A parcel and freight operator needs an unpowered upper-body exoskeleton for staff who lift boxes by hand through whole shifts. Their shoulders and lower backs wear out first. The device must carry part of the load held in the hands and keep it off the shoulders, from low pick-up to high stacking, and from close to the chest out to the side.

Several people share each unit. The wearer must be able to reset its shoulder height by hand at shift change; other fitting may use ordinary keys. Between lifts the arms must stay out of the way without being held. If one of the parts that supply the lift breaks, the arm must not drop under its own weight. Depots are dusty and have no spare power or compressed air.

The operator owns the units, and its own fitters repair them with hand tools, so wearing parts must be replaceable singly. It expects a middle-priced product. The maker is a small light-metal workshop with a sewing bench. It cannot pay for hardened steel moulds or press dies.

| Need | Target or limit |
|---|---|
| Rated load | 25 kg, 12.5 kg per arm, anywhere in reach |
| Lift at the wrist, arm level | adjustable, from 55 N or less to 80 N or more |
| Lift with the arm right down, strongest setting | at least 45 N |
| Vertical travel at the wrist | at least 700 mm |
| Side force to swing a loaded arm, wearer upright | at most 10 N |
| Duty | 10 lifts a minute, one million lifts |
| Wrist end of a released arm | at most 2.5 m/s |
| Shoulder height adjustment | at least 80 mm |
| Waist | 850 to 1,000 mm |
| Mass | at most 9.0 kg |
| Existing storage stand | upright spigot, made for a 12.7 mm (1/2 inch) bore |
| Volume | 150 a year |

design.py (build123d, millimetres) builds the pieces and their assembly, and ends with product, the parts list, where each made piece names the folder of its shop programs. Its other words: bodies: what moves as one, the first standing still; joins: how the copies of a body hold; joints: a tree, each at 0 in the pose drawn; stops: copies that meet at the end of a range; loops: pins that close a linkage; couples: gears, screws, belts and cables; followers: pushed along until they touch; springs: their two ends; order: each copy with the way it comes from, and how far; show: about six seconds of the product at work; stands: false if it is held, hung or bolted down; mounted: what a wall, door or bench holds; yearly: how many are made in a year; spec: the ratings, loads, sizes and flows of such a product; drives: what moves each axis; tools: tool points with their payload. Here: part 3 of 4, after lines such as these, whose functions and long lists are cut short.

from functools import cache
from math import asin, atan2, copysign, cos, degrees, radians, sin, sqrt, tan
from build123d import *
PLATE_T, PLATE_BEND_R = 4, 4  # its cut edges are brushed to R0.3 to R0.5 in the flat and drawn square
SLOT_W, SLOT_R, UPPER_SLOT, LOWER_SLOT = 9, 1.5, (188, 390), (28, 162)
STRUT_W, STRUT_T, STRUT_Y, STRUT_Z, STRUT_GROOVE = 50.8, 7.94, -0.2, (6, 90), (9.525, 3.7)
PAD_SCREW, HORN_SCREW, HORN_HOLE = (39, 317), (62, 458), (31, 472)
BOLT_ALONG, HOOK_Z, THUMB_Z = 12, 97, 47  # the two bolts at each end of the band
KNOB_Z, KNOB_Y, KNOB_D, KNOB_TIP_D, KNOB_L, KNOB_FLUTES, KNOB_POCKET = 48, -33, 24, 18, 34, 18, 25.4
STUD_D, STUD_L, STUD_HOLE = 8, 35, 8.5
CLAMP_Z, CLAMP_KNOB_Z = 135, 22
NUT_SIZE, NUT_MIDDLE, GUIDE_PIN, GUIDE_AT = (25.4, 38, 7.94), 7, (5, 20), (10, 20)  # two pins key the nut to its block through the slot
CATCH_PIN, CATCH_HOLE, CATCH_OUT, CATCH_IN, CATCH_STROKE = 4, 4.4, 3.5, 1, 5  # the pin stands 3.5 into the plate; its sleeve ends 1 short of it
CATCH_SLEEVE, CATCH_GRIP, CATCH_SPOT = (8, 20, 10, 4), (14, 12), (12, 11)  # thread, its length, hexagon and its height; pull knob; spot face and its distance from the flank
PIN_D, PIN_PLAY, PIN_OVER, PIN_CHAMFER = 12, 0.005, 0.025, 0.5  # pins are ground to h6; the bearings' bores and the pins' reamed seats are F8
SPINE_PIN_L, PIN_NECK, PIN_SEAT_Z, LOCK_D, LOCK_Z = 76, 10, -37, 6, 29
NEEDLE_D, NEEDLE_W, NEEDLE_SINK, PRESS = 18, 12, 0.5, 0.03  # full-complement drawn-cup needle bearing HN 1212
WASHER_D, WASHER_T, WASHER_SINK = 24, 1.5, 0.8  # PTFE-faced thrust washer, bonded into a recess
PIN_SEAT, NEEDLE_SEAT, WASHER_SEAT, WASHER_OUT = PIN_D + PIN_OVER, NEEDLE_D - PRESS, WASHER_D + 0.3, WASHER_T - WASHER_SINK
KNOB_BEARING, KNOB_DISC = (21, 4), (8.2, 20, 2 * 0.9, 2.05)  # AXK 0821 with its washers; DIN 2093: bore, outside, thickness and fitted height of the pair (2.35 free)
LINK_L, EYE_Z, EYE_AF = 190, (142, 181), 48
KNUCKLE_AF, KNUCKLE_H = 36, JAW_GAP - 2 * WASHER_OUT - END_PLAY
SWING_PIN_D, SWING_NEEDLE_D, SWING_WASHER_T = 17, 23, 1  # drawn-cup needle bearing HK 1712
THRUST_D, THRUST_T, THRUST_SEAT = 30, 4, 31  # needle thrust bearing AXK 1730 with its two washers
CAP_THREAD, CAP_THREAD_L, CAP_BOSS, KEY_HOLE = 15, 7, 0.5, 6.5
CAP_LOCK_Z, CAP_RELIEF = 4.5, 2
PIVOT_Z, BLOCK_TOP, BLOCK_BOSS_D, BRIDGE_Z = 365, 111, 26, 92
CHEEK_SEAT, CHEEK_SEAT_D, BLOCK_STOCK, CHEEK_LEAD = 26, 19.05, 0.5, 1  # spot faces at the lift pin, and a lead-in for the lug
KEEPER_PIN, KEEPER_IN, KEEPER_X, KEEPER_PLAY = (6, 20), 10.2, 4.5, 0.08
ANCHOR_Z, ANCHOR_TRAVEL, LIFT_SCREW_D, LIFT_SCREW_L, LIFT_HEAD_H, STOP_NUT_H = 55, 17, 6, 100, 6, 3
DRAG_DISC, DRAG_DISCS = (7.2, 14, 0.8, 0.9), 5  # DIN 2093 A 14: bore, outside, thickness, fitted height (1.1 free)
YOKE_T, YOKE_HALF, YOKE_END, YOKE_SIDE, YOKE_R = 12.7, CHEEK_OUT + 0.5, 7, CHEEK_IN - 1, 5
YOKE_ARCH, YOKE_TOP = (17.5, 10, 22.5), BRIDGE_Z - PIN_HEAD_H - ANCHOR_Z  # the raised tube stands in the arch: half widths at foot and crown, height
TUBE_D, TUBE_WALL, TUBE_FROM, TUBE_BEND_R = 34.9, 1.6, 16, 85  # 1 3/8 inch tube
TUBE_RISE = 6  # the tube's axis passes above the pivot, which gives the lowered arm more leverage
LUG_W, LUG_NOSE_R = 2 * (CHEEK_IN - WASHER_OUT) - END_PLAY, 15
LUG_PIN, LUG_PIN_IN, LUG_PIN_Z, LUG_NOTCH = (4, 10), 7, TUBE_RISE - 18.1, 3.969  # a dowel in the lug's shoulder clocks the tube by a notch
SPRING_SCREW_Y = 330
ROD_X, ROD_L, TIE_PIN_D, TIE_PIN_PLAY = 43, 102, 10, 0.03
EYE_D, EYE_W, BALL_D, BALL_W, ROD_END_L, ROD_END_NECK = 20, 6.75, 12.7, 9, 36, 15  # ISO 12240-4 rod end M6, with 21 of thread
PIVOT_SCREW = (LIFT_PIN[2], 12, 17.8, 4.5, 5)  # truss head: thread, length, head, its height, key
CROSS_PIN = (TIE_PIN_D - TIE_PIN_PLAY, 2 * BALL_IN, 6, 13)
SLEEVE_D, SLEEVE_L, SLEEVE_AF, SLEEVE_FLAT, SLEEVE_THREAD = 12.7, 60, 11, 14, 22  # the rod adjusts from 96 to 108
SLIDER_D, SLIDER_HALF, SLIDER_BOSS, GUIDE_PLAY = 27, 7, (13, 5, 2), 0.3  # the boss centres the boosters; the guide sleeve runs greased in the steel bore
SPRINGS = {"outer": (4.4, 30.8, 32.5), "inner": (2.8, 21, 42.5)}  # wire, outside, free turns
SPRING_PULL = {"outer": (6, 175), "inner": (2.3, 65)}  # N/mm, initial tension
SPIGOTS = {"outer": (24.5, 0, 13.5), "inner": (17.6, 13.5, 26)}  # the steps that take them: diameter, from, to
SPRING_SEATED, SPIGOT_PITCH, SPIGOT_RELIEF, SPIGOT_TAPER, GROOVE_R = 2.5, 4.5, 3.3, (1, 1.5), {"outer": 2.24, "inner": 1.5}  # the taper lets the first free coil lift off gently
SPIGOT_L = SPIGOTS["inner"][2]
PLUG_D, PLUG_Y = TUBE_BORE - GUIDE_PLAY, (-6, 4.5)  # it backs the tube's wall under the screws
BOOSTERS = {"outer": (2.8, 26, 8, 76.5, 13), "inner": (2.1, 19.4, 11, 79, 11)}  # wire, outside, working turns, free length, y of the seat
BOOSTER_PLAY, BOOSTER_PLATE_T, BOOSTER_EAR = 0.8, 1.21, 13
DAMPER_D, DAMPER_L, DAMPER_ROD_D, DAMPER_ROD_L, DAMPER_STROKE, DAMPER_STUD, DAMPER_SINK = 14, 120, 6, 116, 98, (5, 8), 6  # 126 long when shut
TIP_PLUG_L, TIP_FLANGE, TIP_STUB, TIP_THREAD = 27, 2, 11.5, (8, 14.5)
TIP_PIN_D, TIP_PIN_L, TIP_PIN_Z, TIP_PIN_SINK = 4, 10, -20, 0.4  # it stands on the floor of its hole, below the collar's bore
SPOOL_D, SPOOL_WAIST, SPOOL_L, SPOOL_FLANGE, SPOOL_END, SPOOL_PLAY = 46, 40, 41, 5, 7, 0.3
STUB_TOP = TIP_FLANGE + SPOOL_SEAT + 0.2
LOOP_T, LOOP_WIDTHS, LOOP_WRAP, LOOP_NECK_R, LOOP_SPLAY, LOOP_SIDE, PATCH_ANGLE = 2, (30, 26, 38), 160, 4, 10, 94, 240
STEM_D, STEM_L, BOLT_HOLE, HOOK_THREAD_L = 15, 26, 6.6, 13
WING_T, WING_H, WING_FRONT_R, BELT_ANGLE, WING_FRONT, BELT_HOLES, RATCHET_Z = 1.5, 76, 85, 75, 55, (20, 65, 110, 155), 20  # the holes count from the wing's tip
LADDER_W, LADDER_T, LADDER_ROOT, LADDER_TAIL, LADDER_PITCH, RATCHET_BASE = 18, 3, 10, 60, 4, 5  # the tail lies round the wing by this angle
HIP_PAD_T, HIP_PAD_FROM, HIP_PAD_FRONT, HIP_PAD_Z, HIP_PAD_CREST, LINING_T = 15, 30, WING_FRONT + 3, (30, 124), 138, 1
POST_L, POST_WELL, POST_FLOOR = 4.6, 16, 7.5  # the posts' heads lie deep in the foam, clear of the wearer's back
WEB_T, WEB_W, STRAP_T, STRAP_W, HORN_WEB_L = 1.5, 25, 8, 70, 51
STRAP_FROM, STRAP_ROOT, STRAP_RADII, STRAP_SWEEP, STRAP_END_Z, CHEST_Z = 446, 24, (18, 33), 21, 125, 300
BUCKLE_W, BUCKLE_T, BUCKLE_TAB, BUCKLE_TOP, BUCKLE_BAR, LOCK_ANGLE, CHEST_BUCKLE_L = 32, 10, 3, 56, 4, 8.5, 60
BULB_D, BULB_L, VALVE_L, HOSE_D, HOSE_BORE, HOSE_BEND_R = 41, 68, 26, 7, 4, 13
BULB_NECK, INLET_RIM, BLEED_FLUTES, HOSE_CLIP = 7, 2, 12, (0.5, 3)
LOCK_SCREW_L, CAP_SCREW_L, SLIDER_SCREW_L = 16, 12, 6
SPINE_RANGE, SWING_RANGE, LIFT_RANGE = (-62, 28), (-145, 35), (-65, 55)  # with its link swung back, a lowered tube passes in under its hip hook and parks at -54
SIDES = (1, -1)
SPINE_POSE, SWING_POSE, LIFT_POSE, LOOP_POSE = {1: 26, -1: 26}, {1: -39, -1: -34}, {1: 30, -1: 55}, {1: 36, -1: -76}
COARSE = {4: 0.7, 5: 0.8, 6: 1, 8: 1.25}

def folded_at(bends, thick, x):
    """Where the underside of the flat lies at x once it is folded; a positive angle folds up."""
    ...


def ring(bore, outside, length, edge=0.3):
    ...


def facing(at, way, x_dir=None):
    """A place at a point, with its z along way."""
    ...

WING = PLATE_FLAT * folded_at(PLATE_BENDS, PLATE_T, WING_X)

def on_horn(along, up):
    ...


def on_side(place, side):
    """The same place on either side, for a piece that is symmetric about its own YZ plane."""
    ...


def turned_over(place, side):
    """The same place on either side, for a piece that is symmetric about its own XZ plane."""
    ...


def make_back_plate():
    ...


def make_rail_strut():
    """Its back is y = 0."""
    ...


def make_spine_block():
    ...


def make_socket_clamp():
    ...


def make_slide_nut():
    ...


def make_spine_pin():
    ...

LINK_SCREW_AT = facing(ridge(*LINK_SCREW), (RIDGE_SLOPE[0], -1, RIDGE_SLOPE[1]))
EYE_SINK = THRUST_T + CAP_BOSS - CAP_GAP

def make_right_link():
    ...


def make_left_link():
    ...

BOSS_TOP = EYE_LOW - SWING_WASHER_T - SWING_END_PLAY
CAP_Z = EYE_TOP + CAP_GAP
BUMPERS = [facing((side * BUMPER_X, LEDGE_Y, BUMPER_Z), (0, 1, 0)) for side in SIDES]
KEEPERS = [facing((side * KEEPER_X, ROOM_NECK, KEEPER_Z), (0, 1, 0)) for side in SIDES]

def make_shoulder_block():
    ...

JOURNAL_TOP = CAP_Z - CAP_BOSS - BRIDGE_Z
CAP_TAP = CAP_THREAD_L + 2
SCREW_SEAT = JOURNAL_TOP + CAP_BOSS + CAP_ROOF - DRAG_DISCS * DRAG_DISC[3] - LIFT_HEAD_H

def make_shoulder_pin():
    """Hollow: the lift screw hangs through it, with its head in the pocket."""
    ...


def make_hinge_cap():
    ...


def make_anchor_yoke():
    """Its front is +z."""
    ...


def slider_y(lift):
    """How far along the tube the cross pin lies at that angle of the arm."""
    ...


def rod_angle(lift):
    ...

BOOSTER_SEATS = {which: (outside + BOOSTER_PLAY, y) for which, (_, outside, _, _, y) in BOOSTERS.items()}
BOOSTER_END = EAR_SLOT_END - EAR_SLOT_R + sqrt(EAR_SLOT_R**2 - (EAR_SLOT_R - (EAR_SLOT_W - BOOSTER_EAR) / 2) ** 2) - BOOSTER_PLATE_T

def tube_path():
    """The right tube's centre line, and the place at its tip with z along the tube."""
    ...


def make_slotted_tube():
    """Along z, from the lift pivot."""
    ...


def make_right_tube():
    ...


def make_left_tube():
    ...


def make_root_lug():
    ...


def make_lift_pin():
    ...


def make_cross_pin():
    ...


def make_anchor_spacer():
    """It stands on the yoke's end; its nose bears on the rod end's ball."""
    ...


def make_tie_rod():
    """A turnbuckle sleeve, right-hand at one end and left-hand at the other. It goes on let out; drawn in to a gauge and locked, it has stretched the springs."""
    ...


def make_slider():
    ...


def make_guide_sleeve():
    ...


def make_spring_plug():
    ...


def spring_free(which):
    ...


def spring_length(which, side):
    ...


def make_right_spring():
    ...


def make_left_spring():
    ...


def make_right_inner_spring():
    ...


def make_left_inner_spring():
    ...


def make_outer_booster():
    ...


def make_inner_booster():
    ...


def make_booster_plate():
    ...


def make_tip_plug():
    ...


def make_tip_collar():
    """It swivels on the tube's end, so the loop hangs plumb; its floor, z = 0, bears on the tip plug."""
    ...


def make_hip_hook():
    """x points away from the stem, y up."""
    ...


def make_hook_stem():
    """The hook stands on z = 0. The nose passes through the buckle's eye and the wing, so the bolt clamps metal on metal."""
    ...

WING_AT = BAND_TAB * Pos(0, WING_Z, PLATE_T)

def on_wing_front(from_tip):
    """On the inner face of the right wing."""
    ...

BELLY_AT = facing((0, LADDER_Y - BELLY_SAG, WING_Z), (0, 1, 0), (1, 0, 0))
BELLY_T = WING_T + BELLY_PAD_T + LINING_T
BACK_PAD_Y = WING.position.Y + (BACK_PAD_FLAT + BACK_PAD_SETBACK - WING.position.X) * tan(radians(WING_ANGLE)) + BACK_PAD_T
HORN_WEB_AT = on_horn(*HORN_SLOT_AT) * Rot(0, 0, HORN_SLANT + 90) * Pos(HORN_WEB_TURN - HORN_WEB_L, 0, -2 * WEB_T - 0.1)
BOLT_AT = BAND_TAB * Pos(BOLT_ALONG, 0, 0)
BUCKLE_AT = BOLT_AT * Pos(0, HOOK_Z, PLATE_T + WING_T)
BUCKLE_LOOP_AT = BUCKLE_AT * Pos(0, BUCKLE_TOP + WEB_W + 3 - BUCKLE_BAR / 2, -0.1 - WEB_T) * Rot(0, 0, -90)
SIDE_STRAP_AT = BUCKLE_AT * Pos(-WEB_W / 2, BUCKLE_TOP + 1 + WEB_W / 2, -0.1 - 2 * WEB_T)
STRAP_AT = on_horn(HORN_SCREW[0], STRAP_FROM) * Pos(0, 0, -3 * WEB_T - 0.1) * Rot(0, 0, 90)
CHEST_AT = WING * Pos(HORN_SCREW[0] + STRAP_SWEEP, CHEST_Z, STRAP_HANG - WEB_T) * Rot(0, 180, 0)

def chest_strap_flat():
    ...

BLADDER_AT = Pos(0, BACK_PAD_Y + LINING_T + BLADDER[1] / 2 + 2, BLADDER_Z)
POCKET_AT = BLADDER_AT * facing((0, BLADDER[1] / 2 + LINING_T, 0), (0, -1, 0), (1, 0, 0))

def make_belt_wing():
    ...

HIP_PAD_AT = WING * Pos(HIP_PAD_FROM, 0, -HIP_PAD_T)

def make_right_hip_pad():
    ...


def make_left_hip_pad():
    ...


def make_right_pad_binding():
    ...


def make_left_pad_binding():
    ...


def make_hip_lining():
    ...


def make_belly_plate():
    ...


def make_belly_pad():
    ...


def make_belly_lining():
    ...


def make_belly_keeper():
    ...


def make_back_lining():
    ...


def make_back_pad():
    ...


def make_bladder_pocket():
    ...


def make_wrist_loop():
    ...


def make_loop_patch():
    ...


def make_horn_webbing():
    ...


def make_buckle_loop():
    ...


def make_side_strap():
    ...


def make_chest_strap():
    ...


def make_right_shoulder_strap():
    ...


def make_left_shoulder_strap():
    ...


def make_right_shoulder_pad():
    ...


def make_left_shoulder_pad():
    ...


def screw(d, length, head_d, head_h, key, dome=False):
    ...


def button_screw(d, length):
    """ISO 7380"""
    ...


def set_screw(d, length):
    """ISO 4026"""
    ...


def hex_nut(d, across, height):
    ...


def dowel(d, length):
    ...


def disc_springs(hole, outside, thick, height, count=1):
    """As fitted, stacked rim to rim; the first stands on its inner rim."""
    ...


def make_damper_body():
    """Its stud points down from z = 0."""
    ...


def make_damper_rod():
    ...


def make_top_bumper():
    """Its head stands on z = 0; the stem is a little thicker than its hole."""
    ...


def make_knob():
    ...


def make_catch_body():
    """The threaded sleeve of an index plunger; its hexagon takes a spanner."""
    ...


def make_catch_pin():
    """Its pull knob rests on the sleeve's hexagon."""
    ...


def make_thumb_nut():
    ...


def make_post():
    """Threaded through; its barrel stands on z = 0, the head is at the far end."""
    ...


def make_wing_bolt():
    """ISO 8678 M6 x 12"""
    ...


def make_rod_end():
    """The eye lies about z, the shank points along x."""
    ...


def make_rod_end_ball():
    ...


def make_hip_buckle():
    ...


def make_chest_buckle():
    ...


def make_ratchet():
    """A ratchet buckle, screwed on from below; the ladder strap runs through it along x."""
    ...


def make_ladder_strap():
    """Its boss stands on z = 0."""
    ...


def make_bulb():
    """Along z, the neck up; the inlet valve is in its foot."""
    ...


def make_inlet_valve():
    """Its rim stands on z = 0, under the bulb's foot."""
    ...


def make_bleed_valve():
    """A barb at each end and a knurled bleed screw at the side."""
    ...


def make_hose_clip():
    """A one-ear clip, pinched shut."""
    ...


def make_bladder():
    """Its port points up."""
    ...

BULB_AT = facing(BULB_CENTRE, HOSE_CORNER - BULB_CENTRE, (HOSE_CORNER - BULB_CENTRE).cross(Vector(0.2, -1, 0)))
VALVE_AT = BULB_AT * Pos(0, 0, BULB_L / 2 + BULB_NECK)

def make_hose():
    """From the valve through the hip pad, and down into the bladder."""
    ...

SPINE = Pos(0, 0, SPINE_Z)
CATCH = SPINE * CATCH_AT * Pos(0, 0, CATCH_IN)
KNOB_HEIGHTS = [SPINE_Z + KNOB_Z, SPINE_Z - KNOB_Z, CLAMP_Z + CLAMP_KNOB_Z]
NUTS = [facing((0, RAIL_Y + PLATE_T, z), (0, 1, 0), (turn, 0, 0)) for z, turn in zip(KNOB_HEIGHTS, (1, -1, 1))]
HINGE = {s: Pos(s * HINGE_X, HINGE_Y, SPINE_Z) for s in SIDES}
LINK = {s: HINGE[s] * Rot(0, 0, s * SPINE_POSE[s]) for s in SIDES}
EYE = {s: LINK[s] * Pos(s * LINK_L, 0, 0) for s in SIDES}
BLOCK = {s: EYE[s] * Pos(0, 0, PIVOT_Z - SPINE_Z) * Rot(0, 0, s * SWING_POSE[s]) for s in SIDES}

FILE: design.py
LUG = {s: BLOCK[s] * Rot(LIFT_POSE[s], 0, 0) for s in SIDES}
ARM = {s: LUG[s] * Pos(0, 0, TUBE_RISE) for s in SIDES}
ALONG_Y, ALONG_X = Rot(-90, 0, 0), {s: Rot(0, 90 * s, 0) for s in SIDES}
SLIDER = {s: ARM[s] * Pos(0, slider_y(LIFT_POSE[s]), 0) for s in SIDES}
ANCHOR = {s: BLOCK[s] * Pos(0, 0, ANCHOR_Z) for s in SIDES}
LIFT_SCREW = {s: BLOCK[s] * Pos(0, 0, BRIDGE_Z + SCREW_SEAT) for s in SIDES}
PLUG = {s: ARM[s] * Pos(0, SPRING_SCREW_Y, 0) * Rot(90, 0, 0) for s in SIDES}
SPRING_SEAT = {(s, which): SLIDER[s] * ALONG_Y * Pos(0, 0, SLIDER_HALF + low) for s in SIDES for which, (_, low, _) in SPIGOTS.items()}
BOOSTER_SEAT = {(s, which): ARM[s] * ALONG_Y * Pos(0, 0, y) for s in SIDES for which, (_, y) in BOOSTER_SEATS.items()}
BOOSTER_PLATE = {s: ARM[s] * ALONG_Y * Pos(0, 0, BOOSTER_END) for s in SIDES}
TIP = {s: ARM[s] * on_side(tube_path()[1], s) for s in SIDES}
COLLAR = {s: TIP[s] * Pos(0, 0, TIP_FLANGE) for s in SIDES}
LOOP = {s: COLLAR[s] * Pos(0, 0, SPOOL_END - SPOOL_L / 2) * Rot(0, 0, LOOP_POSE[s]) * Rot(90, 0, 0) for s in SIDES}
PAIRS = [(s, e) for s in SIDES for e in SIDES]  # the side, and the end of a pin across it
ROD = {(s, e): ANCHOR[s] * Pos(e * ROD_X, 0, 0) * Rot(rod_angle(LIFT_POSE[s]), 0, 0) * Pos(0, ROD_L / 2, 0) for s, e in PAIRS}
EYE_OF = lambda end: Pos(0, end * ROD_L / 2, 0) * facing((0, 0, 0), (1, 0, 0), (0, -end, 0))
LOOP_R = SPOOL_WAIST / 2
BELT_BOLTS = {(s, z): turned_over(on_wing_front(BELT_HOLES[-1 if s > 0 else 0]) * Pos(0, z * RATCHET_Z, 0), s) for s, z in PAIRS}
HEAD_RISE = {1: 0.13, -1: 0}  # on the wing's curve a screw's head stands on its rim
BACK_PAD_AT = facing((0, BACK_PAD_Y, 0), (0, -1, 0), (1, 0, 0))
SHOULDER_PAD_AT = STRAP_AT * Pos(STRAP_ROOT - 1, 0, -STRAP_T)
CHEST_Y = (CHEST_AT * folded_at(*chest_strap_flat()[1:], 50) * Pos(0, 0, WEB_T + 0.1)).position.Y
PLATE_SCREWS = [on_side(place * Pos(0, 0, PLATE_T), s) for place in (WING * Pos(*PAD_SCREW), on_horn(*HORN_SCREW)) for s in SIDES]
INWARD = Pos(0, 0, -PLATE_T) * Rot(180, 0, 0)
PAD_POSTS = [BACK_PAD_AT.inverse() * place * INWARD for place in PLATE_SCREWS[:2]]

if __name__ == "__main__":
    knob, slide_nut, spine_pin, block, shoulder_pin, cap = make_knob(), make_slide_nut(), make_spine_pin(), make_shoulder_block(), make_shoulder_pin(), make_hinge_cap()
    needle, swing_needle = ring(PIN_SEAT, NEEDLE_D, NEEDLE_W), ring(SWING_PIN_D + PIN_OVER, SWING_NEEDLE_D, NEEDLE_W)
    thrust, washer, swing_washer = ring(SWING_PIN_D + 0.1, THRUST_D, THRUST_T), ring(PIN_D + 0.2, WASHER_D, WASHER_T, 0.1), ring(SWING_PIN_D + 0.2, THRUST_D, SWING_WASHER_T, 0.1)
    lug, lift_pin, yoke, cross_pin, spacer, tie_rod = make_root_lug(), make_lift_pin(), make_anchor_yoke(), make_cross_pin(), make_anchor_spacer(), make_tie_rod()
    slotted_tube, damper_body, damper_rod = make_slotted_tube(), make_damper_body(), make_damper_rod()
    outer_booster, inner_booster, booster_plate = make_outer_booster(), make_inner_booster(), make_booster_plate()
    knob_washer, knob_bearing, drag_spring = disc_springs(*KNOB_DISC), ring(STUD_D + 0.1, *KNOB_BEARING), disc_springs(*DRAG_DISC, DRAG_DISCS)
    lift_screw, pivot_screw, lug_pin = screw(LIFT_SCREW_D, LIFT_SCREW_L, 10, LIFT_HEAD_H, 5), screw(*PIVOT_SCREW, dome=True), dowel(*LUG_PIN)
    rod_end, left_rod_end, ball, left_ball, thin_nut, left_nut = make_rod_end(), make_rod_end(), make_rod_end_ball(), make_rod_end_ball(), hex_nut(6, 10, 3), hex_nut(6, 10, 3)
    slider, guide, spring_plug, tip_plug, collar, loop, patch = make_slider(), make_guide_sleeve(), make_spring_plug(), make_tip_plug(), make_tip_collar(), make_wrist_loop(), make_loop_patch()
    hook, stem, wing, hip_buckle, thumb_nut = make_hip_hook(), make_hook_stem(), make_belt_wing(), make_hip_buckle(), make_thumb_nut()
    horn_web, buckle_loop, side_strap, chest_strap, ratchet, ladder = make_horn_webbing(), make_buckle_loop(), make_side_strap(), make_chest_strap(), make_ratchet(), make_ladder_strap()
    lock_screw, cap_screw, slider_screw = set_screw(LOCK_D, LOCK_SCREW_L), set_screw(4, CAP_SCREW_L), set_screw(5, SLIDER_SCREW_L)
    m4x8, m5x6, m6x12, m6x45, m8x12 = (button_screw(*size) for size in ((4, 8), (5, 6), (6, 12), (6, 45), (8, 12)))
    rod_screw, anchor_screw, link_screw, tip_pin, guide_pin = screw(6, 20, 10, 6, 5), screw(6, 30, 10, 6, 5), screw(4, 6, 7, 4, 3), dowel(TIP_PIN_D, TIP_PIN_L), dowel(*GUIDE_PIN)
    hip_lining, bumper, post, wing_bolt, keeper_pin = make_hip_lining(), make_top_bumper(), make_post(), make_wing_bolt(), dowel(*KEEPER_PIN)
    knuckle_end, lug_end = KNUCKLE_H / 2 - WASHER_SINK, LUG_W / 2 - WASHER_SINK
    bore_ends = lambda s, inward: [*(LINK[s] * Rot(turn, 0, 0) * Pos(0, 0, knuckle_end - inward) for turn in (180, 0)), *(LUG[s] * ALONG_X[e] * Pos(0, 0, lug_end - inward) for e in SIDES)]
    assembly = Compound(children=[
        Location() * make_back_plate(),  # Back plate-1
        Pos(0, STRUT_Y, STRUT_Z[0]) * make_rail_strut(),  # Rail strut-1
        SPINE * make_spine_block(),  # Spine block-1
        Pos(0, 0, CLAMP_Z) * make_socket_clamp(),  # Socket clamp-1
        *[facing((0, KNOB_Y, z), (0, -1, 0)) * knob for z in KNOB_HEIGHTS],  # Knob
        *[facing((0, KNOB_Y, z), (0, 1, 0)) * knob_bearing for z in KNOB_HEIGHTS],  # Knob bearing
        *[facing((0, KNOB_Y + KNOB_BEARING[1], z), (0, 1, 0)) * knob_washer for z in KNOB_HEIGHTS],  # Knob washer
        CATCH * make_catch_body(),  # Catch body-1
        CATCH * make_catch_pin(),  # Catch pin-1
        *[place * slide_nut for place in NUTS],  # Slide nut
        *[place * Pos(0, off, NUT_SIZE[2] - GUIDE_PIN[1]) * guide_pin for place in NUTS for off in GUIDE_AT],  # Guide pin
        *[HINGE[s] * Pos(0, 0, PIN_SEAT_Z - 1) * spine_pin for s in SIDES],  # Spine pin
        *[HINGE[s] * Pos(0, (PIN_D - PIN_PLAY) / 2 + LOCK_SCREW_L, LOCK_Z) * ALONG_Y * lock_screw for s in SIDES],  # Pin lock screw
        LINK[1] * make_right_link(),  # Right link-1
        LINK[-1] * make_left_link(),  # Left link-1
        *[LINK[s] * on_side(LINK_SCREW_AT, s) * link_screw for s in SIDES],  # Link screw
        *[place * needle for s in SIDES for place in bore_ends(s, NEEDLE_W + NEEDLE_SINK)],  # Needle bearing
        *[place * washer for s in SIDES for place in bore_ends(s, 0)],  # Thrust washer
        *[EYE[s] * Pos(0, 0, z) * swing_needle for s in SIDES for z in (EYE_Z[0] + NEEDLE_SINK, EYE_Z[1] - EYE_SINK - NEEDLE_SINK - NEEDLE_W)],  # Shoulder bearing
        *[EYE[s] * Pos(0, 0, EYE_Z[1] - EYE_SINK) * thrust for s in SIDES],  # Thrust bearing
        *[BLOCK[s] * Pos(0, 0, BOSS_TOP) * swing_washer for s in SIDES],  # Shoulder washer
        *[BLOCK[s] * block for s in SIDES],  # Shoulder block
        *[BLOCK[s] * Pos(0, 0, BRIDGE_Z) * shoulder_pin for s in SIDES],  # Shoulder pin
        *[BLOCK[s] * place * Pos(0, 0, -KEEPER_IN) * keeper_pin for s in SIDES for place in KEEPERS],  # Keeper pin
        *[BLOCK[s] * Pos(0, 0, CAP_Z) * cap for s in SIDES],  # Hinge cap
        *[BLOCK[s] * Pos(0, CAP_THREAD / 2 + CAP_SCREW_L, CAP_Z + CAP_LOCK_Z) * ALONG_Y * cap_screw for s in SIDES],  # Cap lock screw
        *[BLOCK[s] * ALONG_X[1] * lift_pin for s in SIDES],  # Lift pin
        *[BLOCK[s] * ALONG_X[e] * Pos(0, 0, CHEEK_SEAT) * pivot_screw for s, e in PAIRS],  # Lift pin screw
        *[BLOCK[s] * place * bumper for s in SIDES for place in BUMPERS],  # Top bumper
        *[ANCHOR[s] * Rot(90, 180, 0) * yoke for s in SIDES],  # Anchor yoke
        *[LIFT_SCREW[s] * lift_screw for s in SIDES],  # Lift screw
        *[LIFT_SCREW[s] * Pos(0, 0, LIFT_HEAD_H) * drag_spring for s in SIDES],  # Drag spring
        *[ANCHOR[s] * Pos(0, 0, YOKE_ARCH[2] - ANCHOR_TRAVEL - STOP_NUT_H) * thin_nut for s in SIDES],  # Stop nut
        *[ANCHOR[s] * ALONG_X[e] * Pos(0, 0, YOKE_HALF) * spacer for s, e in PAIRS],  # Anchor spacer
        *[ARM[s] * ALONG_Y * slotted_tube for s in SIDES],  # Slotted tube
        ARM[1] * make_right_tube(),  # Right tube-1
        ARM[-1] * make_left_tube(),  # Left tube-1
        *[LUG[s] * lug for s in SIDES],  # Root lug
        *[BOOSTER_SEAT[s, "outer"] * outer_booster for s in SIDES],  # Outer booster
        *[BOOSTER_SEAT[s, "inner"] * inner_booster for s in SIDES],  # Inner booster
        *[BOOSTER_PLATE[s] * booster_plate for s in SIDES],  # Booster plate
        *[LUG[s] * Pos(0, TUBE_FROM - LUG_PIN_IN, LUG_PIN_Z) * ALONG_Y * lug_pin for s in SIDES],  # Lug pin
        *[SLIDER[s] * ALONG_Y * slider for s in SIDES],  # Slider
        *[SLIDER[s] * ALONG_Y * guide for s in SIDES],  # Guide sleeve
        *[SLIDER[s] * ALONG_X[1] * cross_pin for s in SIDES],  # Cross pin
        *[SLIDER[s] * Rot(90, 0, 0) * Pos(0, 0, CROSS_PIN[0] / 2 + SLIDER_SCREW_L) * slider_screw for s in SIDES],  # Slider lock screw
        SPRING_SEAT[1, "outer"] * make_right_spring(),  # Right spring-1
        SPRING_SEAT[-1, "outer"] * make_left_spring(),  # Left spring-1
        SPRING_SEAT[1, "inner"] * make_right_inner_spring(),  # Right inner spring-1
        SPRING_SEAT[-1, "inner"] * make_left_inner_spring(),  # Left inner spring-1
        *[PLUG[s] * Rot(0, 0, 180) * spring_plug for s in SIDES],  # Spring plug
        *[PLUG[s] * Rot(-90 * e, 0, 0) * Pos(0, 0, TUBE_D / 2) * m6x12 for s, e in PAIRS],  # Spring screw
        *[PLUG[s] * Pos(0, 0, PLUG_Y[1] + SPIGOT_L) * damper_body for s in SIDES],  # Damper body
        *[SLIDER[s] * ALONG_Y * Pos(0, 0, SLIDER_HALF + SPIGOT_L - DAMPER_SINK) * damper_rod for s in SIDES],  # Damper rod
        *[ROD[pair] * ALONG_Y * tie_rod for pair in PAIRS],  # Tie rod
        *[ROD[pair] * EYE_OF(1) * rod_end for pair in PAIRS],  # Rod end
        *[ROD[pair] * EYE_OF(1) * ball for pair in PAIRS],  # Rod end ball
        *[ROD[pair] * EYE_OF(-1) * left_rod_end for pair in PAIRS],  # Left-hand rod end
        *[ROD[pair] * EYE_OF(-1) * left_ball for pair in PAIRS],  # Left-hand rod end ball
        *[ROD[pair] * ALONG_Y * Pos(0, 0, SLEEVE_L / 2) * thin_nut for pair in PAIRS],  # Rod nut
        *[ROD[pair] * Rot(90, 0, 0) * Pos(0, 0, SLEEVE_L / 2) * left_nut for pair in PAIRS],  # Left-hand rod nut
        *[ANCHOR[s] * ALONG_X[e] * Pos(0, 0, ROD_X + BALL_W / 2) * anchor_screw for s, e in PAIRS],  # Anchor screw
        *[SLIDER[s] * ALONG_X[e] * Pos(0, 0, ROD_X + BALL_W / 2) * rod_screw for s, e in PAIRS],  # Rod screw
        *[TIP[s] * tip_plug for s in SIDES],  # Tip plug
        *[TIP[s] * Pos(0, TUBE_D / 2 - TIP_PIN_SINK, TIP_PIN_Z) * Rot(90, 0, 0) * tip_pin for s in SIDES],  # Tip pin
        *[COLLAR[s] * collar for s in SIDES],  # Tip collar
        *[TIP[s] * Pos(0, 0, STUB_TOP) * m8x12 for s in SIDES],  # Collar screw
        *[LOOP[s] * Rot(0, 2, 0) * Pos(0, 0, LOOP_R) * loop for s in SIDES],  # Wrist loop
        *[LOOP[s] * Rot(0, -PATCH_ANGLE / 2, 0) * Pos(0, 0, LOOP_R + LOOP_T) * patch for s in SIDES],  # Loop patch
        *[turned_over(WING_AT, s) * wing for s in SIDES],  # Belt wing
        *[on_side(BUCKLE_AT, s) * hip_buckle for s in SIDES],  # Hip buckle
        *[on_side(BUCKLE_AT * Pos(0, 0, BUCKLE_TAB + STEM_L), s) * Rot(180, 0, 0) * stem for s in SIDES],  # Hook stem
        *[on_side(BUCKLE_AT * Pos(0, 0, BUCKLE_TAB + STEM_L), s) * Rot(0, -90, 0) * hook for s in SIDES],  # Hip hook
        *[on_side(BOLT_AT * Pos(0, HOOK_Z, 0), s) * Rot(180, 0, 0) * m6x45 for s in SIDES],  # Hook bolt
        *[on_side(BOLT_AT * Pos(0, THUMB_Z, 0), s) * Rot(180, 0, 0) * wing_bolt for s in SIDES],  # Wing bolt
        *[on_side(BOLT_AT * Pos(0, THUMB_Z, PLATE_T + WING_T), s) * thumb_nut for s in SIDES],  # Thumb nut
        *[BELT_BOLTS[-1, z] * Pos(0, 0, WING_T) * ratchet for z in SIDES],  # Ratchet buckle
        *[BELT_BOLTS[1, z] * Pos(0, 0, WING_T) * ladder for z in SIDES],  # Ladder strap
        *[BELT_BOLTS[s, z] * Pos(0, 0, -HEAD_RISE[s]) * Rot(180, 0, 0) * m5x6 for s, z in PAIRS],  # Belt screw
        HIP_PAD_AT * make_right_hip_pad(),  # Right hip pad-1
        turned_over(HIP_PAD_AT, -1) * make_left_hip_pad(),  # Left hip pad-1
        HIP_PAD_AT * Pos(0, 0, HIP_PAD_T) * make_right_pad_binding(),  # Right pad binding-1
        turned_over(HIP_PAD_AT * Pos(0, 0, HIP_PAD_T), -1) * make_left_pad_binding(),  # Left pad binding-1
        *[turned_over(HIP_PAD_AT * Pos(0, sum(HIP_PAD_Z) / 2, -LINING_T), s) * hip_lining for s in SIDES],  # Hip lining
        BELLY_AT * Pos(0, 0, -WING_T) * make_belly_plate(),  # Belly plate-1
        BELLY_AT * Pos(0, 0, LINING_T - BELLY_T) * make_belly_pad(),  # Belly pad-1
        BELLY_AT * Pos(0, 0, -BELLY_T) * make_belly_lining(),  # Belly lining-1
        BELLY_AT * Pos(0, 0, -BELLY_T) * Rot(180, 0, 90) * Pos(0.1, 0, 0) * make_belly_keeper(),  # Belly keeper-1
        BACK_PAD_AT * make_back_pad(),  # Back pad-1
        BACK_PAD_AT * Pos(0, 0, -LINING_T) * make_back_lining(),  # Back lining-1
        *[place * m4x8 for place in PLATE_SCREWS],  # Post screw
        *[place * INWARD * post for place in PLATE_SCREWS],  # Post
        STRAP_AT * make_right_shoulder_strap(),  # Right shoulder strap-1
        turned_over(STRAP_AT, -1) * make_left_shoulder_strap(),  # Left shoulder strap-1
        SHOULDER_PAD_AT * make_right_shoulder_pad(),  # Right shoulder pad-1
        turned_over(SHOULDER_PAD_AT, -1) * make_left_shoulder_pad(),  # Left shoulder pad-1
        *[turned_over(HORN_WEB_AT, s) * horn_web for s in SIDES],  # Horn webbing
        *[turned_over(BUCKLE_LOOP_AT, s) * buckle_loop for s in SIDES],  # Buckle loop
        *[turned_over(SIDE_STRAP_AT, s) * side_strap for s in SIDES],  # Side strap
        *[turned_over(CHEST_AT, s) * chest_strap for s in SIDES],  # Chest strap
        facing((0, CHEST_Y, CHEST_Z), (0, 1, 0), (0, 0, 1)) * make_chest_buckle(),  # Chest buckle-1
        BLADDER_AT * make_bladder(),  # Bladder-1
        POCKET_AT * make_bladder_pocket(),  # Bladder pocket-1
        Location() * make_hose(),  # Hose-1
        VALVE_AT * Pos(0, 0, VALVE_L - 8.5) * make_hose_clip(),  # Hose clip-1
        VALVE_AT * make_bleed_valve(),  # Bleed valve-1
        BULB_AT * make_bulb(),  # Bulb-1
        BULB_AT * Pos(0, 0, -BULB_L / 2 - BULB_NECK) * make_inlet_valve(),  # Inlet valve-1
    ])


# ================================================================ product
def made(name, material, finish, **more):
    return {name: {"folder": name.lower().replace(" ", "_"), "material": material, "finish": finish, **more}}


def unit(name, material, finish, grams, **more):
    return {"bought": name, "material": material, "finish": finish, "grams": grams, **more}


def thread(male, d, pitch, start, end):
    return {"male": male, "d": d, "pitch": pitch, "from": list(start), "to": list(end)}


def extension_spring(which, grams):
    (wire, outside, _), (rate, tension) = SPRINGS[which], SPRING_PULL[which]
    return unit(f"extension spring {wire}x{outside}x{spring_free(which):.0f}, {rate} N/mm, initial tension {tension} N, valve-spring wire VDSiCrV, shot-peened while stretched, plain ends for screw-in plugs", "spring steel", BLACK_STEEL, grams)


def compression_spring(which, rate, grams):
    wire, outside, _, length, _ = BOOSTERS[which]
    return unit(f"compression spring {wire}x{outside}x{length}, {rate} N/mm, valve-spring wire VDSiCrV, shot-peened and set, ground ends", "spring steel", BLACK_STEEL, grams)


def point(place, *offset):
    return [round(v, 3) for v in (place * Pos(*offset) if offset else place).position]


def way(place, *direction):
    return [round(v, 5) for v in (place * Pos(*direction)).position - place.position]


PAINT, ANODISED, CLOTH, BLACK_STEEL, BLACK_PLASTIC = "#1c1b1e paint", "black anodised", "#141416 fabric", "blackened steel", "#151517 plastic"
CASTING, BAR, STRONG_BAR, SHEET = "aluminium A356", "aluminium 6061-T6", "aluminium 7075-T6", "aluminium 5052-H32"  # the foundry's T6 treatment of the castings is no step of its own
ROD_END_THREAD = [thread(True, 6, 1, (ROD_END_NECK, 0, 0), (ROD_END_L, 0, 0))]
DAMPER = f"oil damper {DAMPER_ROD_D}/{DAMPER_D}, stroke {DAMPER_STROKE}, studs M5, with speed valve and tapered bypass: under 40 N up to 0.2 m/s (0.06 m/s right out), then it shuts and bleeds 0.02 m/s; relief at 2500 N"
DAMPER_THREAD = [thread(True, DAMPER_STUD[0], COARSE[DAMPER_STUD[0]], (0, 0, 0), (0, 0, -DAMPER_STUD[1]))]
# Screws, the stop nuts and the height catch's sleeve go in with medium threadlocker; the knobs' studs and the lift screws are greased.
STANDARD = {"Pin lock screw": f"ISO4026 M6x{LOCK_SCREW_L}", "Cap lock screw": f"ISO4026 M4x{CAP_SCREW_L}", "Slider lock screw": f"ISO4026 M5x{SLIDER_SCREW_L}", "Keeper pin": f"ISO2338 {KEEPER_PIN[0]}x{KEEPER_PIN[1]}",
            "Tip pin": f"ISO2338 4x{TIP_PIN_L}", "Lug pin": f"ISO2338 {LUG_PIN[0]}x{LUG_PIN[1]}", "Spring screw": "ISO7380 M6x12", "Link screw": "ISO4762 M4x6", "Stop nut": "ISO4035 M6",
            "Rod nut": "ISO4035 M6", "Rod screw": "ISO4762 M6x20", "Anchor screw": "ISO4762 M6x30", "Collar screw": "ISO7380 M8x12", "Hook bolt": "ISO7380 M6x45", "Guide pin": "ISO2338 5x20", "Belt screw": "ISO7380 M5x6", "Post screw": "ISO7380 M4x8"}
PIECES = {
    **made("Back plate", SHEET, PAINT), **made("Rail strut", BAR, ANODISED), **made("Belt wing", "acetal (POM)", BLACK_PLASTIC, flexible=True), **made("Belly plate", "ABS", BLACK_PLASTIC, flexible=True),
    **made("Spine block", CASTING, PAINT), **made("Socket clamp", CASTING, PAINT), **made("Right link", CASTING, PAINT), **made("Left link", CASTING, PAINT), **made("Shoulder block", CASTING, PAINT),
    **made("Hinge cap", BAR, ANODISED, threads=[thread(False, CAP_THREAD, 1, (0, 0, -CAP_BOSS), (0, 0, CAP_TAP - CAP_BOSS))]),
    **made("Slotted tube", "alloy steel 42CrMo4", PAINT), **made("Right tube", BAR, PAINT), **made("Left tube", BAR, PAINT), **made("Root lug", BAR, ANODISED), **made("Tip plug", BAR, "aluminium"),
    **made("Hip hook", BAR, "#b3202a paint"), **made("Hook stem", BAR, ANODISED), **made("Anchor spacer", STRONG_BAR, ANODISED),
    **made("Slide nut", "steel C45", BLACK_STEEL), **made("Anchor yoke", "alloy steel 42CrMo4", BLACK_STEEL, threads=[thread(False, LIFT_SCREW_D, 1, (0, YOKE_TOP, 0), (0, YOKE_ARCH[2], 0)), *(thread(False, 6, 1, (s * YOKE_HALF, 0, 0), (s * YOKE_ARCH[1], 0, 0)) for s in SIDES)]),

    **made("Spine pin", "case-hardening steel 16MnCr5", BLACK_STEEL), **made("Lift pin", "case-hardening steel 16MnCr5", BLACK_STEEL),
    **made("Shoulder pin", "case-hardening steel 16MnCr5", BLACK_STEEL, threads=[thread(True, CAP_THREAD, 1, (0, 0, JOURNAL_TOP + CAP_RELIEF), (0, 0, JOURNAL_TOP + CAP_THREAD_L))]),
    **made("Cross pin", "alloy steel 42CrMo4", BLACK_STEEL), **made("Tie rod", STRONG_BAR, ANODISED),
    **made("Slider", STRONG_BAR, ANODISED), **made("Spring plug", STRONG_BAR, ANODISED), **made("Booster plate", "stainless steel 304", "steel"),
    **made("Guide sleeve", "PTFE", BLACK_PLASTIC), **made("Tip collar", "PA6", BLACK_PLASTIC),  # the sleeve's PTFE is carbon-filled
    **{f"{side} {name}": extension_spring(which, grams) for side in ("Right", "Left") for name, which, grams in (("spring", "outer", 372), ("inner spring", "inner", 131))},
    "Outer booster": compression_spring("outer", 6.1, 34), "Inner booster": compression_spring("inner", 3.4, 19),
    "Damper body": unit(DAMPER, "steel", BLACK_STEEL, 62, threads=DAMPER_THREAD),
    "Damper rod": unit(DAMPER, "steel", "chrome", 27, threads=DAMPER_THREAD),
    **{name: piece for pad in ("Back pad", "Belly pad", "Right hip pad", "Left hip pad", "Right shoulder pad", "Left shoulder pad") for name, piece in made(pad, "foam", CLOTH).items()},
    **{name: piece for web in ("Wrist loop", "Loop patch", "Horn webbing", "Buckle loop", "Side strap", "Bladder pocket", "Hip lining", "Back lining", "Belly lining", "Belly keeper", "Right shoulder strap", "Left shoulder strap", "Right pad binding", "Left pad binding")
       for name, piece in made(web, "fabric", CLOTH).items()},
    **{name: {"bought": size, "finish": BLACK_STEEL} for name, size in STANDARD.items()},
    "Knob": unit("fluted polymer grip knob 24 with steel stud M8x35", "steel", BLACK_PLASTIC, 38, threads=[thread(True, STUD_D, 1.25, (0, 0, 0), (0, 0, -STUD_L))]),
    "Catch body": unit("index plunger M8, pin 4, stroke 5, with pull knob 14", "steel", BLACK_STEEL, 6, threads=[thread(True, CATCH_SLEEVE[0], COARSE[CATCH_SLEEVE[0]], (0, 0, 0), (0, 0, CATCH_SLEEVE[1]))]),
    "Catch pin": unit("index plunger M8, pin 4, stroke 5, with pull knob 14", "steel", BLACK_STEEL, 5),
    "Thumb nut": unit("lobed thumb nut M6 with brass insert", "PA6-GF30", BLACK_PLASTIC, 7, threads=[thread(False, 6, 1, (0, 0, 0), (0, 0, 10))]),
    "Wing bolt": unit("cup head bolt with short square neck ISO 8678 M6x12", "steel", BLACK_STEEL, 5, threads=[thread(True, 6, 1, (0, 0, -2.7), (0, 0, -12))]),
    "Lift screw": unit(f"socket cap screw M{LIFT_SCREW_D}x{LIFT_SCREW_L}, fully threaded, 12.9", "steel", BLACK_STEEL, 20, threads=[thread(True, LIFT_SCREW_D, 1, (0, 0, -2), (0, 0, -LIFT_SCREW_L))]),
    "Lift pin screw": unit("truss head socket screw M8x12", "steel", BLACK_STEEL, 9, threads=[thread(True, PIVOT_SCREW[0], 1.25, (0, 0, 0), (0, 0, -PIVOT_SCREW[1]))]),
    "Drag spring": unit("stack of 5 disc springs DIN 2093 14x7.2x0.8, free height 5.5", "spring steel", BLACK_STEEL, 3.6),
    "Needle bearing": unit("full-complement needle bearing HN1212 12x18x12, greased", "bearing steel 100Cr6", "steel", 11),
    "Shoulder bearing": unit("needle bearing HK1712 17x23x12, greased", "bearing steel 100Cr6", "steel", 12),
    "Thrust bearing": unit("needle thrust bearing AXK1730 with two washers, 17x30x4", "bearing steel 100Cr6", "steel", 12),
    "Thrust washer": unit("PTFE-faced steel thrust washer 12x24x1.5", "steel", "steel", 3.5),
    "Knob bearing": unit("needle thrust bearing AXK0821 with two washers, 8x21x4", "bearing steel 100Cr6", "steel", 6),
    "Knob washer": unit("nested pair of disc springs DIN 2093 20x8.2x0.9, free height 2.35", "spring steel", BLACK_STEEL, 3.6),
    "Shoulder washer": unit("acetal thrust washer 17x30x1", "acetal (POM)", BLACK_PLASTIC, 0.7),
    "Rod end": unit("rod end ISO 12240-4 male M6", "steel", BLACK_STEEL, 14, threads=ROD_END_THREAD),
    "Rod end ball": unit("rod end ISO 12240-4 male M6", "steel", "steel", 5),
    "Left-hand rod end": unit("rod end ISO 12240-4 male M6 left-hand", "steel", BLACK_STEEL, 14, threads=ROD_END_THREAD),
    "Left-hand rod end ball": unit("rod end ISO 12240-4 male M6 left-hand", "steel", "steel", 5),
    "Left-hand rod nut": unit("thin nut DIN 439 M6 left-hand", "steel", BLACK_STEEL, 1.4, threads=[thread(False, 6, 1, (0, 0, 0), (0, 0, 3))]),
    "Top bumper": unit("polyurethane stem bumper 12x4, 95 Shore A, for a hole of 6", "rubber", "black rubber", 0.8),
    "Post": unit("open binding post M4x4.6", "steel", BLACK_STEEL, 2, threads=[thread(False, 4, 0.7, (0, 0, 0), (0, 0, POST_L + 1.2))]),
    "Hip buckle": unit("bolt-on side-release buckle 25 with ladder lock", "acetal (POM)", BLACK_PLASTIC, 14),
    "Chest buckle": unit("adjustable sternum strap 25 with side-release buckle", "acetal (POM)", BLACK_PLASTIC, 14),
    "Chest strap": unit("adjustable sternum strap 25 with side-release buckle", "fabric", CLOTH, 5),
    "Ratchet buckle": unit("ratchet buckle 18 with steel nut M5", "PA6-GF30", BLACK_PLASTIC, 21, threads=[thread(False, 5, 0.8, (0, 0, 0), (0, 0, RATCHET_BASE))]),
    "Ladder strap": unit("ladder strap 18x510 with steel nut M5", "PA6", BLACK_PLASTIC, 31, threads=[thread(False, 5, 0.8, (0, 0, 0), (0, 0, RATCHET_BASE + 1))]),
    "Bladder": unit("TPU air bladder 84x80 with hose port", "TPU", BLACK_PLASTIC, 18),
    "Hose": unit("rubber air hose 4x7", "rubber", "black rubber", 5, tube=HOSE_D),
    "Hose clip": unit("one-ear hose clip 7", "stainless steel 304", "steel", 0.4),
    "Bleed valve": unit("bleed valve for a squeeze bulb", "brass", "chrome", 14),
    "Bulb": unit("squeeze bulb 41x68 with inlet valve", "rubber", "black rubber", 24),
    "Inlet valve": unit("squeeze bulb 41x68 with inlet valve", "brass", "chrome", 2),
}

bodies = {"frame": [], "spine": ["Spine block-1", "Slide nut-1", "Slide nut-2", "Knob washer-1", "Knob washer-2", "Knob bearing-1", "Knob bearing-2", "Catch body-1", *(f"Guide pin-{n}" for n in (1, 2, 3, 4))],
          "socket": ["Socket clamp-1", "Slide nut-3", "Knob washer-3", "Knob bearing-3", "Guide pin-5", "Guide pin-6"],
          "height catch": ["Catch pin-1"]}
joints = [
    {"name": "spine height", "type": "slide", "on": "frame", "moves": "spine", "at": point(SPINE), "axis": [0, 0, 1], "range": [UPPER_SLOT[0] + STUD_D / 2 - KNOB_HEIGHTS[1], 0],
     "after": {"upper knob": 180, "middle knob": 180, "height catch": CATCH_STROKE}, "holds_by": ["Spine block-1", "Back plate-1"]},
    {"name": "socket height", "type": "slide", "on": "frame", "moves": "socket", "at": [0, 0, CLAMP_Z], "axis": [0, 0, 1], "range": [LOWER_SLOT[0] + GUIDE_PIN[0] / 2 + GUIDE_AT[1] - KNOB_HEIGHTS[2], 0],
     "after": {"lower knob": 180}, "holds_by": ["Socket clamp-1", "Back plate-1"]},
    {"name": "height catch", "type": "slide", "on": "spine", "moves": "height catch", "at": point(CATCH), "axis": way(CATCH, 0, 0, 1), "range": [0, CATCH_STROKE], "holds_by": ["Catch pin-1", "Catch body-1"]},
]
for n, (name, on) in enumerate((("upper knob", "spine"), ("middle knob", "spine"), ("lower knob", "socket")), 1):
    bodies[name] = [f"Knob-{n}"]
    joints.append({"name": name, "type": "screw", "on": on, "moves": name, "at": [0, KNOB_Y, KNOB_HEIGHTS[n - 1]], "axis": [0, -1, 0], "pitch": COARSE[STUD_D], "range": [0, 3600], "comes_out": True, "holds_by": [f"Knob-{n}", f"Slide nut-{n}"]})
joins, loops, couples, followers, springs, stops, tools, order, arm_order = [], [], [], [], [], [], [], [], []
put = lambda names, start=None, travel=40, **more: {"put": names.split(", "), **({"from": list(start), "travel": travel} if start else {}), **more}
back = lambda direction: [-v for v in direction]
UP, DOWN, BACK, FRONT = (0, 0, 1), (0, 0, -1), (0, -1, 0), (0, 1, 0)
BOOSTER_STROKE = BOOSTER_END + BOOSTER_PLATE_T + SLIDER_HALF - slider_y(LIFT_RANGE[0])
SETTING_RANGE = 360 * ANCHOR_TRAVEL / COARSE[LIFT_SCREW_D]
spine_steps = [put("Spine block-1")]
for n, (s, side) in enumerate(zip(SIDES, ("right", "left")), 1):
    nth = lambda name, count=1, k=1: f"{name}-{(n - 1) * count + k}"
    link, tube, spring, inner_spring = (f"{side.title()} {name}-1" for name in ("link", "tube", "spring", "inner spring"))
    boosters = {which: nth(f"{which.title()} booster") for which in BOOSTERS}
    needle, washer = (lambda k: nth("Needle bearing", 4, k)), (lambda k: nth("Thrust washer", 4, k))
    two = lambda name: [nth(name, 2, 1), nth(name, 2, 2)]
    bodies["spine"] += [nth("Spine pin"), nth("Pin lock screw")]
    bodies[f"{side} link"] = [link, needle(1), needle(2), washer(1), washer(2), *two("Shoulder bearing"), nth("Thrust bearing"), nth("Link screw")]
    bodies[f"{side} block"] = [*map(nth, ("Shoulder block", "Shoulder pin", "Shoulder washer", "Hinge cap", "Cap lock screw", "Drag spring", "Lift pin")), *two("Lift pin screw"), *two("Keeper pin"), *two("Top bumper")]
    bodies[f"{side} lift screw"] = [nth("Lift screw"), nth("Stop nut")]
    bodies[f"{side} anchor"] = [nth("Anchor yoke"), *two("Anchor spacer"), *two("Anchor screw"), *two("Left-hand rod end ball")]
    bodies[f"{side} arm"] = [tube, spring, inner_spring, *boosters.values(), *map(nth, ("Slotted tube", "Root lug", "Lug pin", "Spring plug", "Damper body", "Tip plug", "Tip pin", "Collar screw")), needle(3), needle(4), washer(3), washer(4), *two("Spring screw")]
    bodies[f"{side} slider"] = [*map(nth, ("Slider", "Guide sleeve", "Cross pin", "Slider lock screw", "Damper rod")), *two("Rod screw"), *two("Rod end ball")]
    bodies[f"{side} booster plate"] = [nth("Booster plate")]
    bodies[f"{side} loop"] = [nth("Tip collar"), nth("Wrist loop"), nth("Loop patch")]
    across, along, tip_way = way(BLOCK[s], 1, 0, 0), way(ARM[s], 0, 1, 0), way(TIP[s], 0, 0, 1)
    span = lambda limits, pose: [limit - pose[s] for limit in limits]
    other = "left" if s > 0 else "right"
    apart = {f"{other} shoulder hinge": -90}
    joints += [
        {"name": f"{side} spine hinge", "type": "hinge", "on": "spine", "moves": f"{side} link", "at": point(HINGE[s]), "axis": [0, 0, s], "range": span(SPINE_RANGE, SPINE_POSE), "after": apart, "holds_by": "hand"},
        {"name": f"{side} shoulder hinge", "type": "hinge", "on": f"{side} link", "moves": f"{side} block", "at": point(EYE[s], 0, 0, sum(EYE_Z) / 2), "axis": [0, 0, s], "range": span(SWING_RANGE, SWING_POSE),
         "after": {**apart, f"{side} spine hinge": -60, f"{other} spine hinge": -40}, "holds_by": "hand"},
        {"name": f"{side} lift", "type": "hinge", "on": f"{side} block", "moves": f"{side} arm", "at": point(BLOCK[s]), "axis": across, "range": span(LIFT_RANGE, LIFT_POSE),
         "after": {**apart, f"{side} shoulder hinge": -20, f"{side} spine hinge": -20},
         "holds_by": [spring, nth("Slider")]},
        {"name": f"{side} lift setting", "type": "hinge", "on": f"{side} block", "moves": f"{side} lift screw", "at": point(LIFT_SCREW[s]), "axis": [0, 0, 1], "range": [0, SETTING_RANGE], "holds_by": [nth("Drag spring"), nth("Lift screw")]},
        {"name": f"{side} anchor slide", "type": "slide", "on": f"{side} block", "moves": f"{side} anchor", "at": point(ANCHOR[s]), "axis": [0, 0, 1], "range": [-ANCHOR_TRAVEL, 0]},
        {"name": f"{side} spring slide", "type": "slide", "on": f"{side} arm", "moves": f"{side} slider", "at": point(SLIDER[s]), "axis": along},
        {"name": f"{side} booster slide", "type": "slide", "on": f"{side} arm", "moves": f"{side} booster plate", "at": point(BOOSTER_PLATE[s]), "axis": along, "range": [-BOOSTER_STROKE, 0]},
        {"name": f"{side} wrist loop", "type": "hinge", "on": f"{side} arm", "moves": f"{side} loop", "at": point(LOOP[s]), "axis": tip_way, "after": apart, "holds_by": "hand"},
    ]
    for k, e in enumerate(SIDES, 1):  # a tie rod's length is set once, at the works, and locked by its two nuts
        rod = f"{side} {'outer' if e == s else 'inner'} rod"
        bodies[rod] = [nth(name, 2, k) for name in ("Tie rod", "Rod end", "Left-hand rod end", "Rod nut", "Left-hand rod nut")]
        joints.append({"name": rod, "type": "hinge", "on": f"{side} anchor", "moves": rod, "at": point(ANCHOR[s], e * ROD_X, 0, 0), "axis": across})
        loops.append({"between": [rod, f"{side} slider"], "at": point(SLIDER[s], e * ROD_X, 0, 0), "axis": across})
    couples.append({"follows": f"{side} anchor slide", "drive": f"{side} lift setting", "ratio": -ANCHOR_TRAVEL / SETTING_RANGE, "between": [nth("Anchor yoke"), nth("Lift screw")]})
    springs += [{"copy": copy, "from": [f"{side} slider", point(SPRING_SEAT[s, which])], "to": [f"{side} arm", point(SPRING_SEAT[s, which], 0, 0, spring_length(which, s))]} for which, copy in zip(SPRINGS, (spring, inner_spring))]
    springs += [{"copy": copy, "from": [f"{side} arm", point(BOOSTER_SEAT[s, which])], "to": [f"{side} booster plate", point(BOOSTER_PLATE[s])]} for which, copy in boosters.items()]
    followers.append({"joint": f"{side} booster slide", "between": [nth("Booster plate"), nth("Slider")], "toward": 1})
    stops.append({"joint": f"{side} booster slide", "at": 0, "between": [nth("Booster plate"), nth("Slotted tube")]})
    stops += [{"joint": f"{side} anchor slide", "at": at, "between": [nth("Anchor yoke"), nth(name)]} for at, name in ((0, "Shoulder pin"), (-ANCHOR_TRAVEL, "Stop nut"))]
    stops += [{"joint": f"{side} spine hinge", "at": at, "between": [link, "Spine block-1"]} for at in span(SPINE_RANGE, SPINE_POSE)]
    stops += [{"joint": f"{side} shoulder hinge", "at": at, "between": [nth("Shoulder block"), link]} for at in span(SWING_RANGE, SWING_POSE)]
    stops += [{"joint": f"{side} lift", "at": at, "between": pair} for at, pair in zip(span(LIFT_RANGE, LIFT_POSE), ([nth("Root lug"), nth("Shoulder block")], [nth("Root lug"), two("Top bumper")[0]]))]
    tools.append({"on": nth("Tip collar"), "at": point(LOOP[s]), "payload_kg": 12.5})
    strap, hip_pad, shoulder_pad = (f"{side.title()} {name}-1" for name in ("shoulder strap", "hip pad", "shoulder pad"))
    joins += [[bearing, link, "press"] for bearing in (needle(1), needle(2), *two("Shoulder bearing"))] + [[needle(k), nth("Root lug"), "press"] for k in (3, 4)]
    joins += [[name, nth("Shoulder block"), "press"] for name in (nth("Shoulder pin"), *two("Keeper pin"), *two("Top bumper"))] + [[nth("Tip pin"), nth("Tip plug"), "press"], [nth("Lug pin"), nth("Root lug"), "press"]]
    joins += [[washer(k), link if k < 3 else nth("Root lug"), "glue"] for k in (1, 2, 3, 4)]
    joins += [[name, nth("Spring plug"), "press"] for name in (spring, inner_spring)]  # the end coils grip their grooves
    joins += [[nth("Slotted tube"), tube, "glue"], [nth("Tip plug"), tube, "glue"]]  # epoxy
    joins += [[nth("Root lug"), nth("Slotted tube"), "glue"]]  # retaining compound
    joins += [[nth("Loop patch"), nth("Wrist loop"), "sew"], [nth("Horn webbing"), strap, "sew"], [nth("Side strap"), strap, "sew"], [nth("Side strap"), nth("Buckle loop"), "sew"],
              [nth("Chest strap"), strap, "sew"], ["Bladder pocket-1", nth("Hip lining"), "sew"], [nth("Hip lining"), hip_pad, "glue"]]
    joins += [[nth("Wrist loop"), nth("Tip collar"), "glue"]]
    joins += [[hip_pad, "Back plate-1", "glue"]]  # self-adhesive hook-and-loop tape: the pad peels off to reach the bolts
    joins += [[f"{side.title()} pad binding-1", hip_pad, "glue"], [shoulder_pad, strap, "glue"]]

    ends, wound = [across, back(across)], {"lead": SPIGOT_PITCH, "at": point(PLUG[s])}
    arm_up, arm_down = way(ARM[s], 0, 0, 1), way(ARM[s], 0, 0, -1)
    (lower_cup, upper_cup), forward = two("Shoulder bearing"), way(BLOCK[s], 0, 1, 0)
    order += [{"group": f"{side} link", "steps": [put(link), put(f"{needle(1)}, {lower_cup}", DOWN, 20), put(f"{needle(2)}, {upper_cup}", UP, 20), put(washer(1), DOWN, 10), put(f"{washer(2)}, {nth('Thrust bearing')}", UP, 10),
                                                  put(nth("Link screw"), way(LINK[s] * on_side(LINK_SCREW_AT, s), 0, 0, 1), 12)]}]
    spine_steps += [put(f"@{side} link", (0, -1, 0), 60), put(nth("Spine pin"), UP, 110), put(nth("Pin lock screw"), FRONT, 40)]
    order += [{"group": f"{side} block", "steps": [
                  put(nth("Shoulder block")), put(nth("Shoulder pin"), DOWN, 200), put(", ".join(two("Keeper pin")), forward, 45), put(nth("Shoulder washer"), UP, 60), put(", ".join(two("Top bumper")), forward, 40),
                  put(nth("Anchor yoke"), path=[[0, 0, -28], [60 * v for v in across]]), put(nth("Lift screw"), UP, 125), put(nth("Stop nut"), DOWN, 90)]},
              {"group": f"{side} spring", "steps": [
                  put(nth("Spring plug")), put(f"{nth('Damper body')}, {nth('Damper rod')}", back(along), 12), put(inner_spring, back(along), 200, **wound), put(spring, back(along), 230, **wound),
                  put(nth("Slider"), back(along), 30, **wound), put(nth("Guide sleeve"), back(along), 30)]},
              {"group": f"{side} lug", "steps": [put(nth("Root lug")), put(needle(3), ends[0], 20), put(needle(4), ends[1], 20), put(washer(3), ends[0], 10), put(washer(4), ends[1], 10),
                                                 put(nth("Lug pin"), along, 35), *(put(name, along, 85) for name in boosters.values())]},
              {"group": f"{side} arm", "steps": [
                  put(tube), put(nth("Slotted tube"), back(along), 50), put(f"@{side} spring", back(along), 330), put(two("Spring screw")[0], arm_up, 15), put(two("Spring screw")[1], arm_down, 15), put(nth("Cross pin"), across, 80),
                  put(nth("Slider lock screw"), back(along), 130),
                  put(nth("Booster plate"), turn={"at": point(ARM[s], 0, BOOSTER_END, BOOSTER_EAR / 2), "axis": across, "angle": -90}, path=[[6 * v for v in arm_down], [40 * v for v in across]]),  # edgewise through the slot
                  put(f"@{side} lug", back(along), 80),
                  put(nth("Tip plug"), tip_way, 40), put(nth("Tip pin"), way(TIP[s], 0, 1, 0), 15), put(nth("Tip collar"), tip_way, 45), put(nth("Collar screw"), tip_way, 20)]}]
    for k in (1, 2):
        rod_way = way(ROD[s, 1], 0, 1, 0)
        of = lambda name: nth(name, 2, k)
        order.append({"group": f"{side} rod {k}", "steps": [put(of("Tie rod")), put(of("Rod nut"), rod_way, 10), put(of("Left-hand rod nut"), back(rod_way), 10), put(f"{of('Rod end')}, {of('Rod end ball')}", rod_way, 30),
                                                           put(f"{of('Left-hand rod end')}, {of('Left-hand rod end ball')}", back(rod_way), 30)]})
    shoulder = [put(f"@{side} block"), put(f"@{side} arm", forward, 70), put(nth("Lift pin"), across, 60)]
    for k, end in enumerate(ends, 1):
        shoulder += [put(f"{nth('Lift pin screw', 2, k)}, {nth('Anchor spacer', 2, k)}", end, 20), put(f"@{side} rod {k}", end, 20), put(f"{nth('Anchor screw', 2, k)}, {nth('Rod screw', 2, k)}", end, 35)]
    order.append({"group": f"{side} shoulder", "steps": shoulder})
    arm_order += [put(f"@{side} shoulder", DOWN, 60), put(nth("Drag spring"), UP, 10), put(nth("Hinge cap"), UP, 15), put(nth("Cap lock screw"), forward, 25), put(nth("Wrist loop"), in_place="wound"), put(nth("Loop patch"), in_place="wound")]

order += [{"group": f"nut {n}", "steps": [put(f"Slide nut-{n}"), put(f"Guide pin-{2 * n - 1}, Guide pin-{2 * n}", BACK, 20)]} for n in (1, 2, 3)]
order += [{"group": "spine", "steps": spine_steps}, put("Back plate-1"), put("Rail strut-1", FRONT, 20), put("Socket clamp-1", BACK), put("@spine", BACK), *[put(f"@nut {n}", FRONT, 25) for n in (1, 2, 3)],
          put("Knob washer-1, Knob washer-2, Knob washer-3", BACK, 35), put("Knob bearing-1, Knob bearing-2, Knob bearing-3", BACK, 35), put("Knob-1, Knob-2, Knob-3", BACK, 45),
          put("Catch body-1, Catch pin-1", way(CATCH, 0, 0, 1), 45), *arm_order]
belt_front = [put("Ladder strap-1, Ladder strap-2"), *(put(f"Ratchet buckle-{k}", along=f"Ladder strap-{k}") for k in (1, 2))]
for n, s in enumerate(SIDES, 1):
    inward = way(BELT_BOLTS[s, 1], 0, 0, -1)
    belt_front += [put(f"Belt wing-{n}", inward, 15), put(f"Belt screw-{2 * n - 1}, Belt screw-{2 * n}", inward, 15)]
order += [{"group": "belt front", "steps": belt_front}, put("@belt front", UP, 100)]
for n, s in enumerate(SIDES, 1):
    out = way(on_side(BOLT_AT, s), 0, 0, 1)
    order += [put(f"Hook bolt-{n}, Wing bolt-{n}", back(out), 45), put(f"Thumb nut-{n}", out, 15), put(f"Hip buckle-{n}", out, 30), put(f"Hook stem-{n}", out, 30), put(f"Hip hook-{n}", out, 15)]
fasten = lambda k, travel: [put(f"Post-{k}", way(PLATE_SCREWS[k - 1], 0, 0, -1), travel), put(f"Post screw-{k}", way(PLATE_SCREWS[k - 1], 0, 0, 1), 12)]
order += [put("Back pad-1", FRONT, 30), *fasten(1, 25), *fasten(2, 25), put("Back lining-1", FRONT, 20)]
for n, (s, side) in enumerate(zip(SIDES, ("Right", "Left")), 1):
    order += [{"group": f"hip pad {n}", "steps": [put(f"{side} hip pad-1"), put(f"Hip lining-{n}", UP, 130), put(f"{side} pad binding-1", UP, 40)]}, put(f"@hip pad {n}", UP, 130),
              {"group": f"strap {n}", "steps": [put(f"{side} shoulder strap-1"), put(f"{side} shoulder pad-1", (0, -0.5, -1), 20)]},
              put(f"Horn webbing-{n}", in_place="threaded"), put(f"@strap {n}", FRONT, 30), put(f"Buckle loop-{n}", in_place="threaded"), put(f"Side strap-{n}", in_place="threaded"), *fasten(n + 2, 6)]
order += [{"group": "cushion", "steps": [put("Bladder pocket-1"), put("Bladder-1", BACK, 20)]}, put("@cushion", FRONT, 20), put("Chest buckle-1, Chest strap-1, Chest strap-2", FRONT, 20),
          put("Hose-1", in_place="threaded"), put("Hose clip-1", way(BULB_AT, 0, 0, -1), 6), put("Bleed valve-1", way(BULB_AT, 0, 0, -1), 12), put("Bulb-1, Inlet valve-1", way(BULB_AT, 0, 0, -1), 12)]
order += [{"group": "tongue", "steps": [put("Belly plate-1"), put("Belly pad-1", UP, 110), put("Belly lining-1", UP, 110)]}, put("@tongue", DOWN, 130), put("Belly keeper-1", in_place="wound")]
joins += [["Rail strut-1", "Back plate-1", "glue"]]  # epoxy, on masked metal
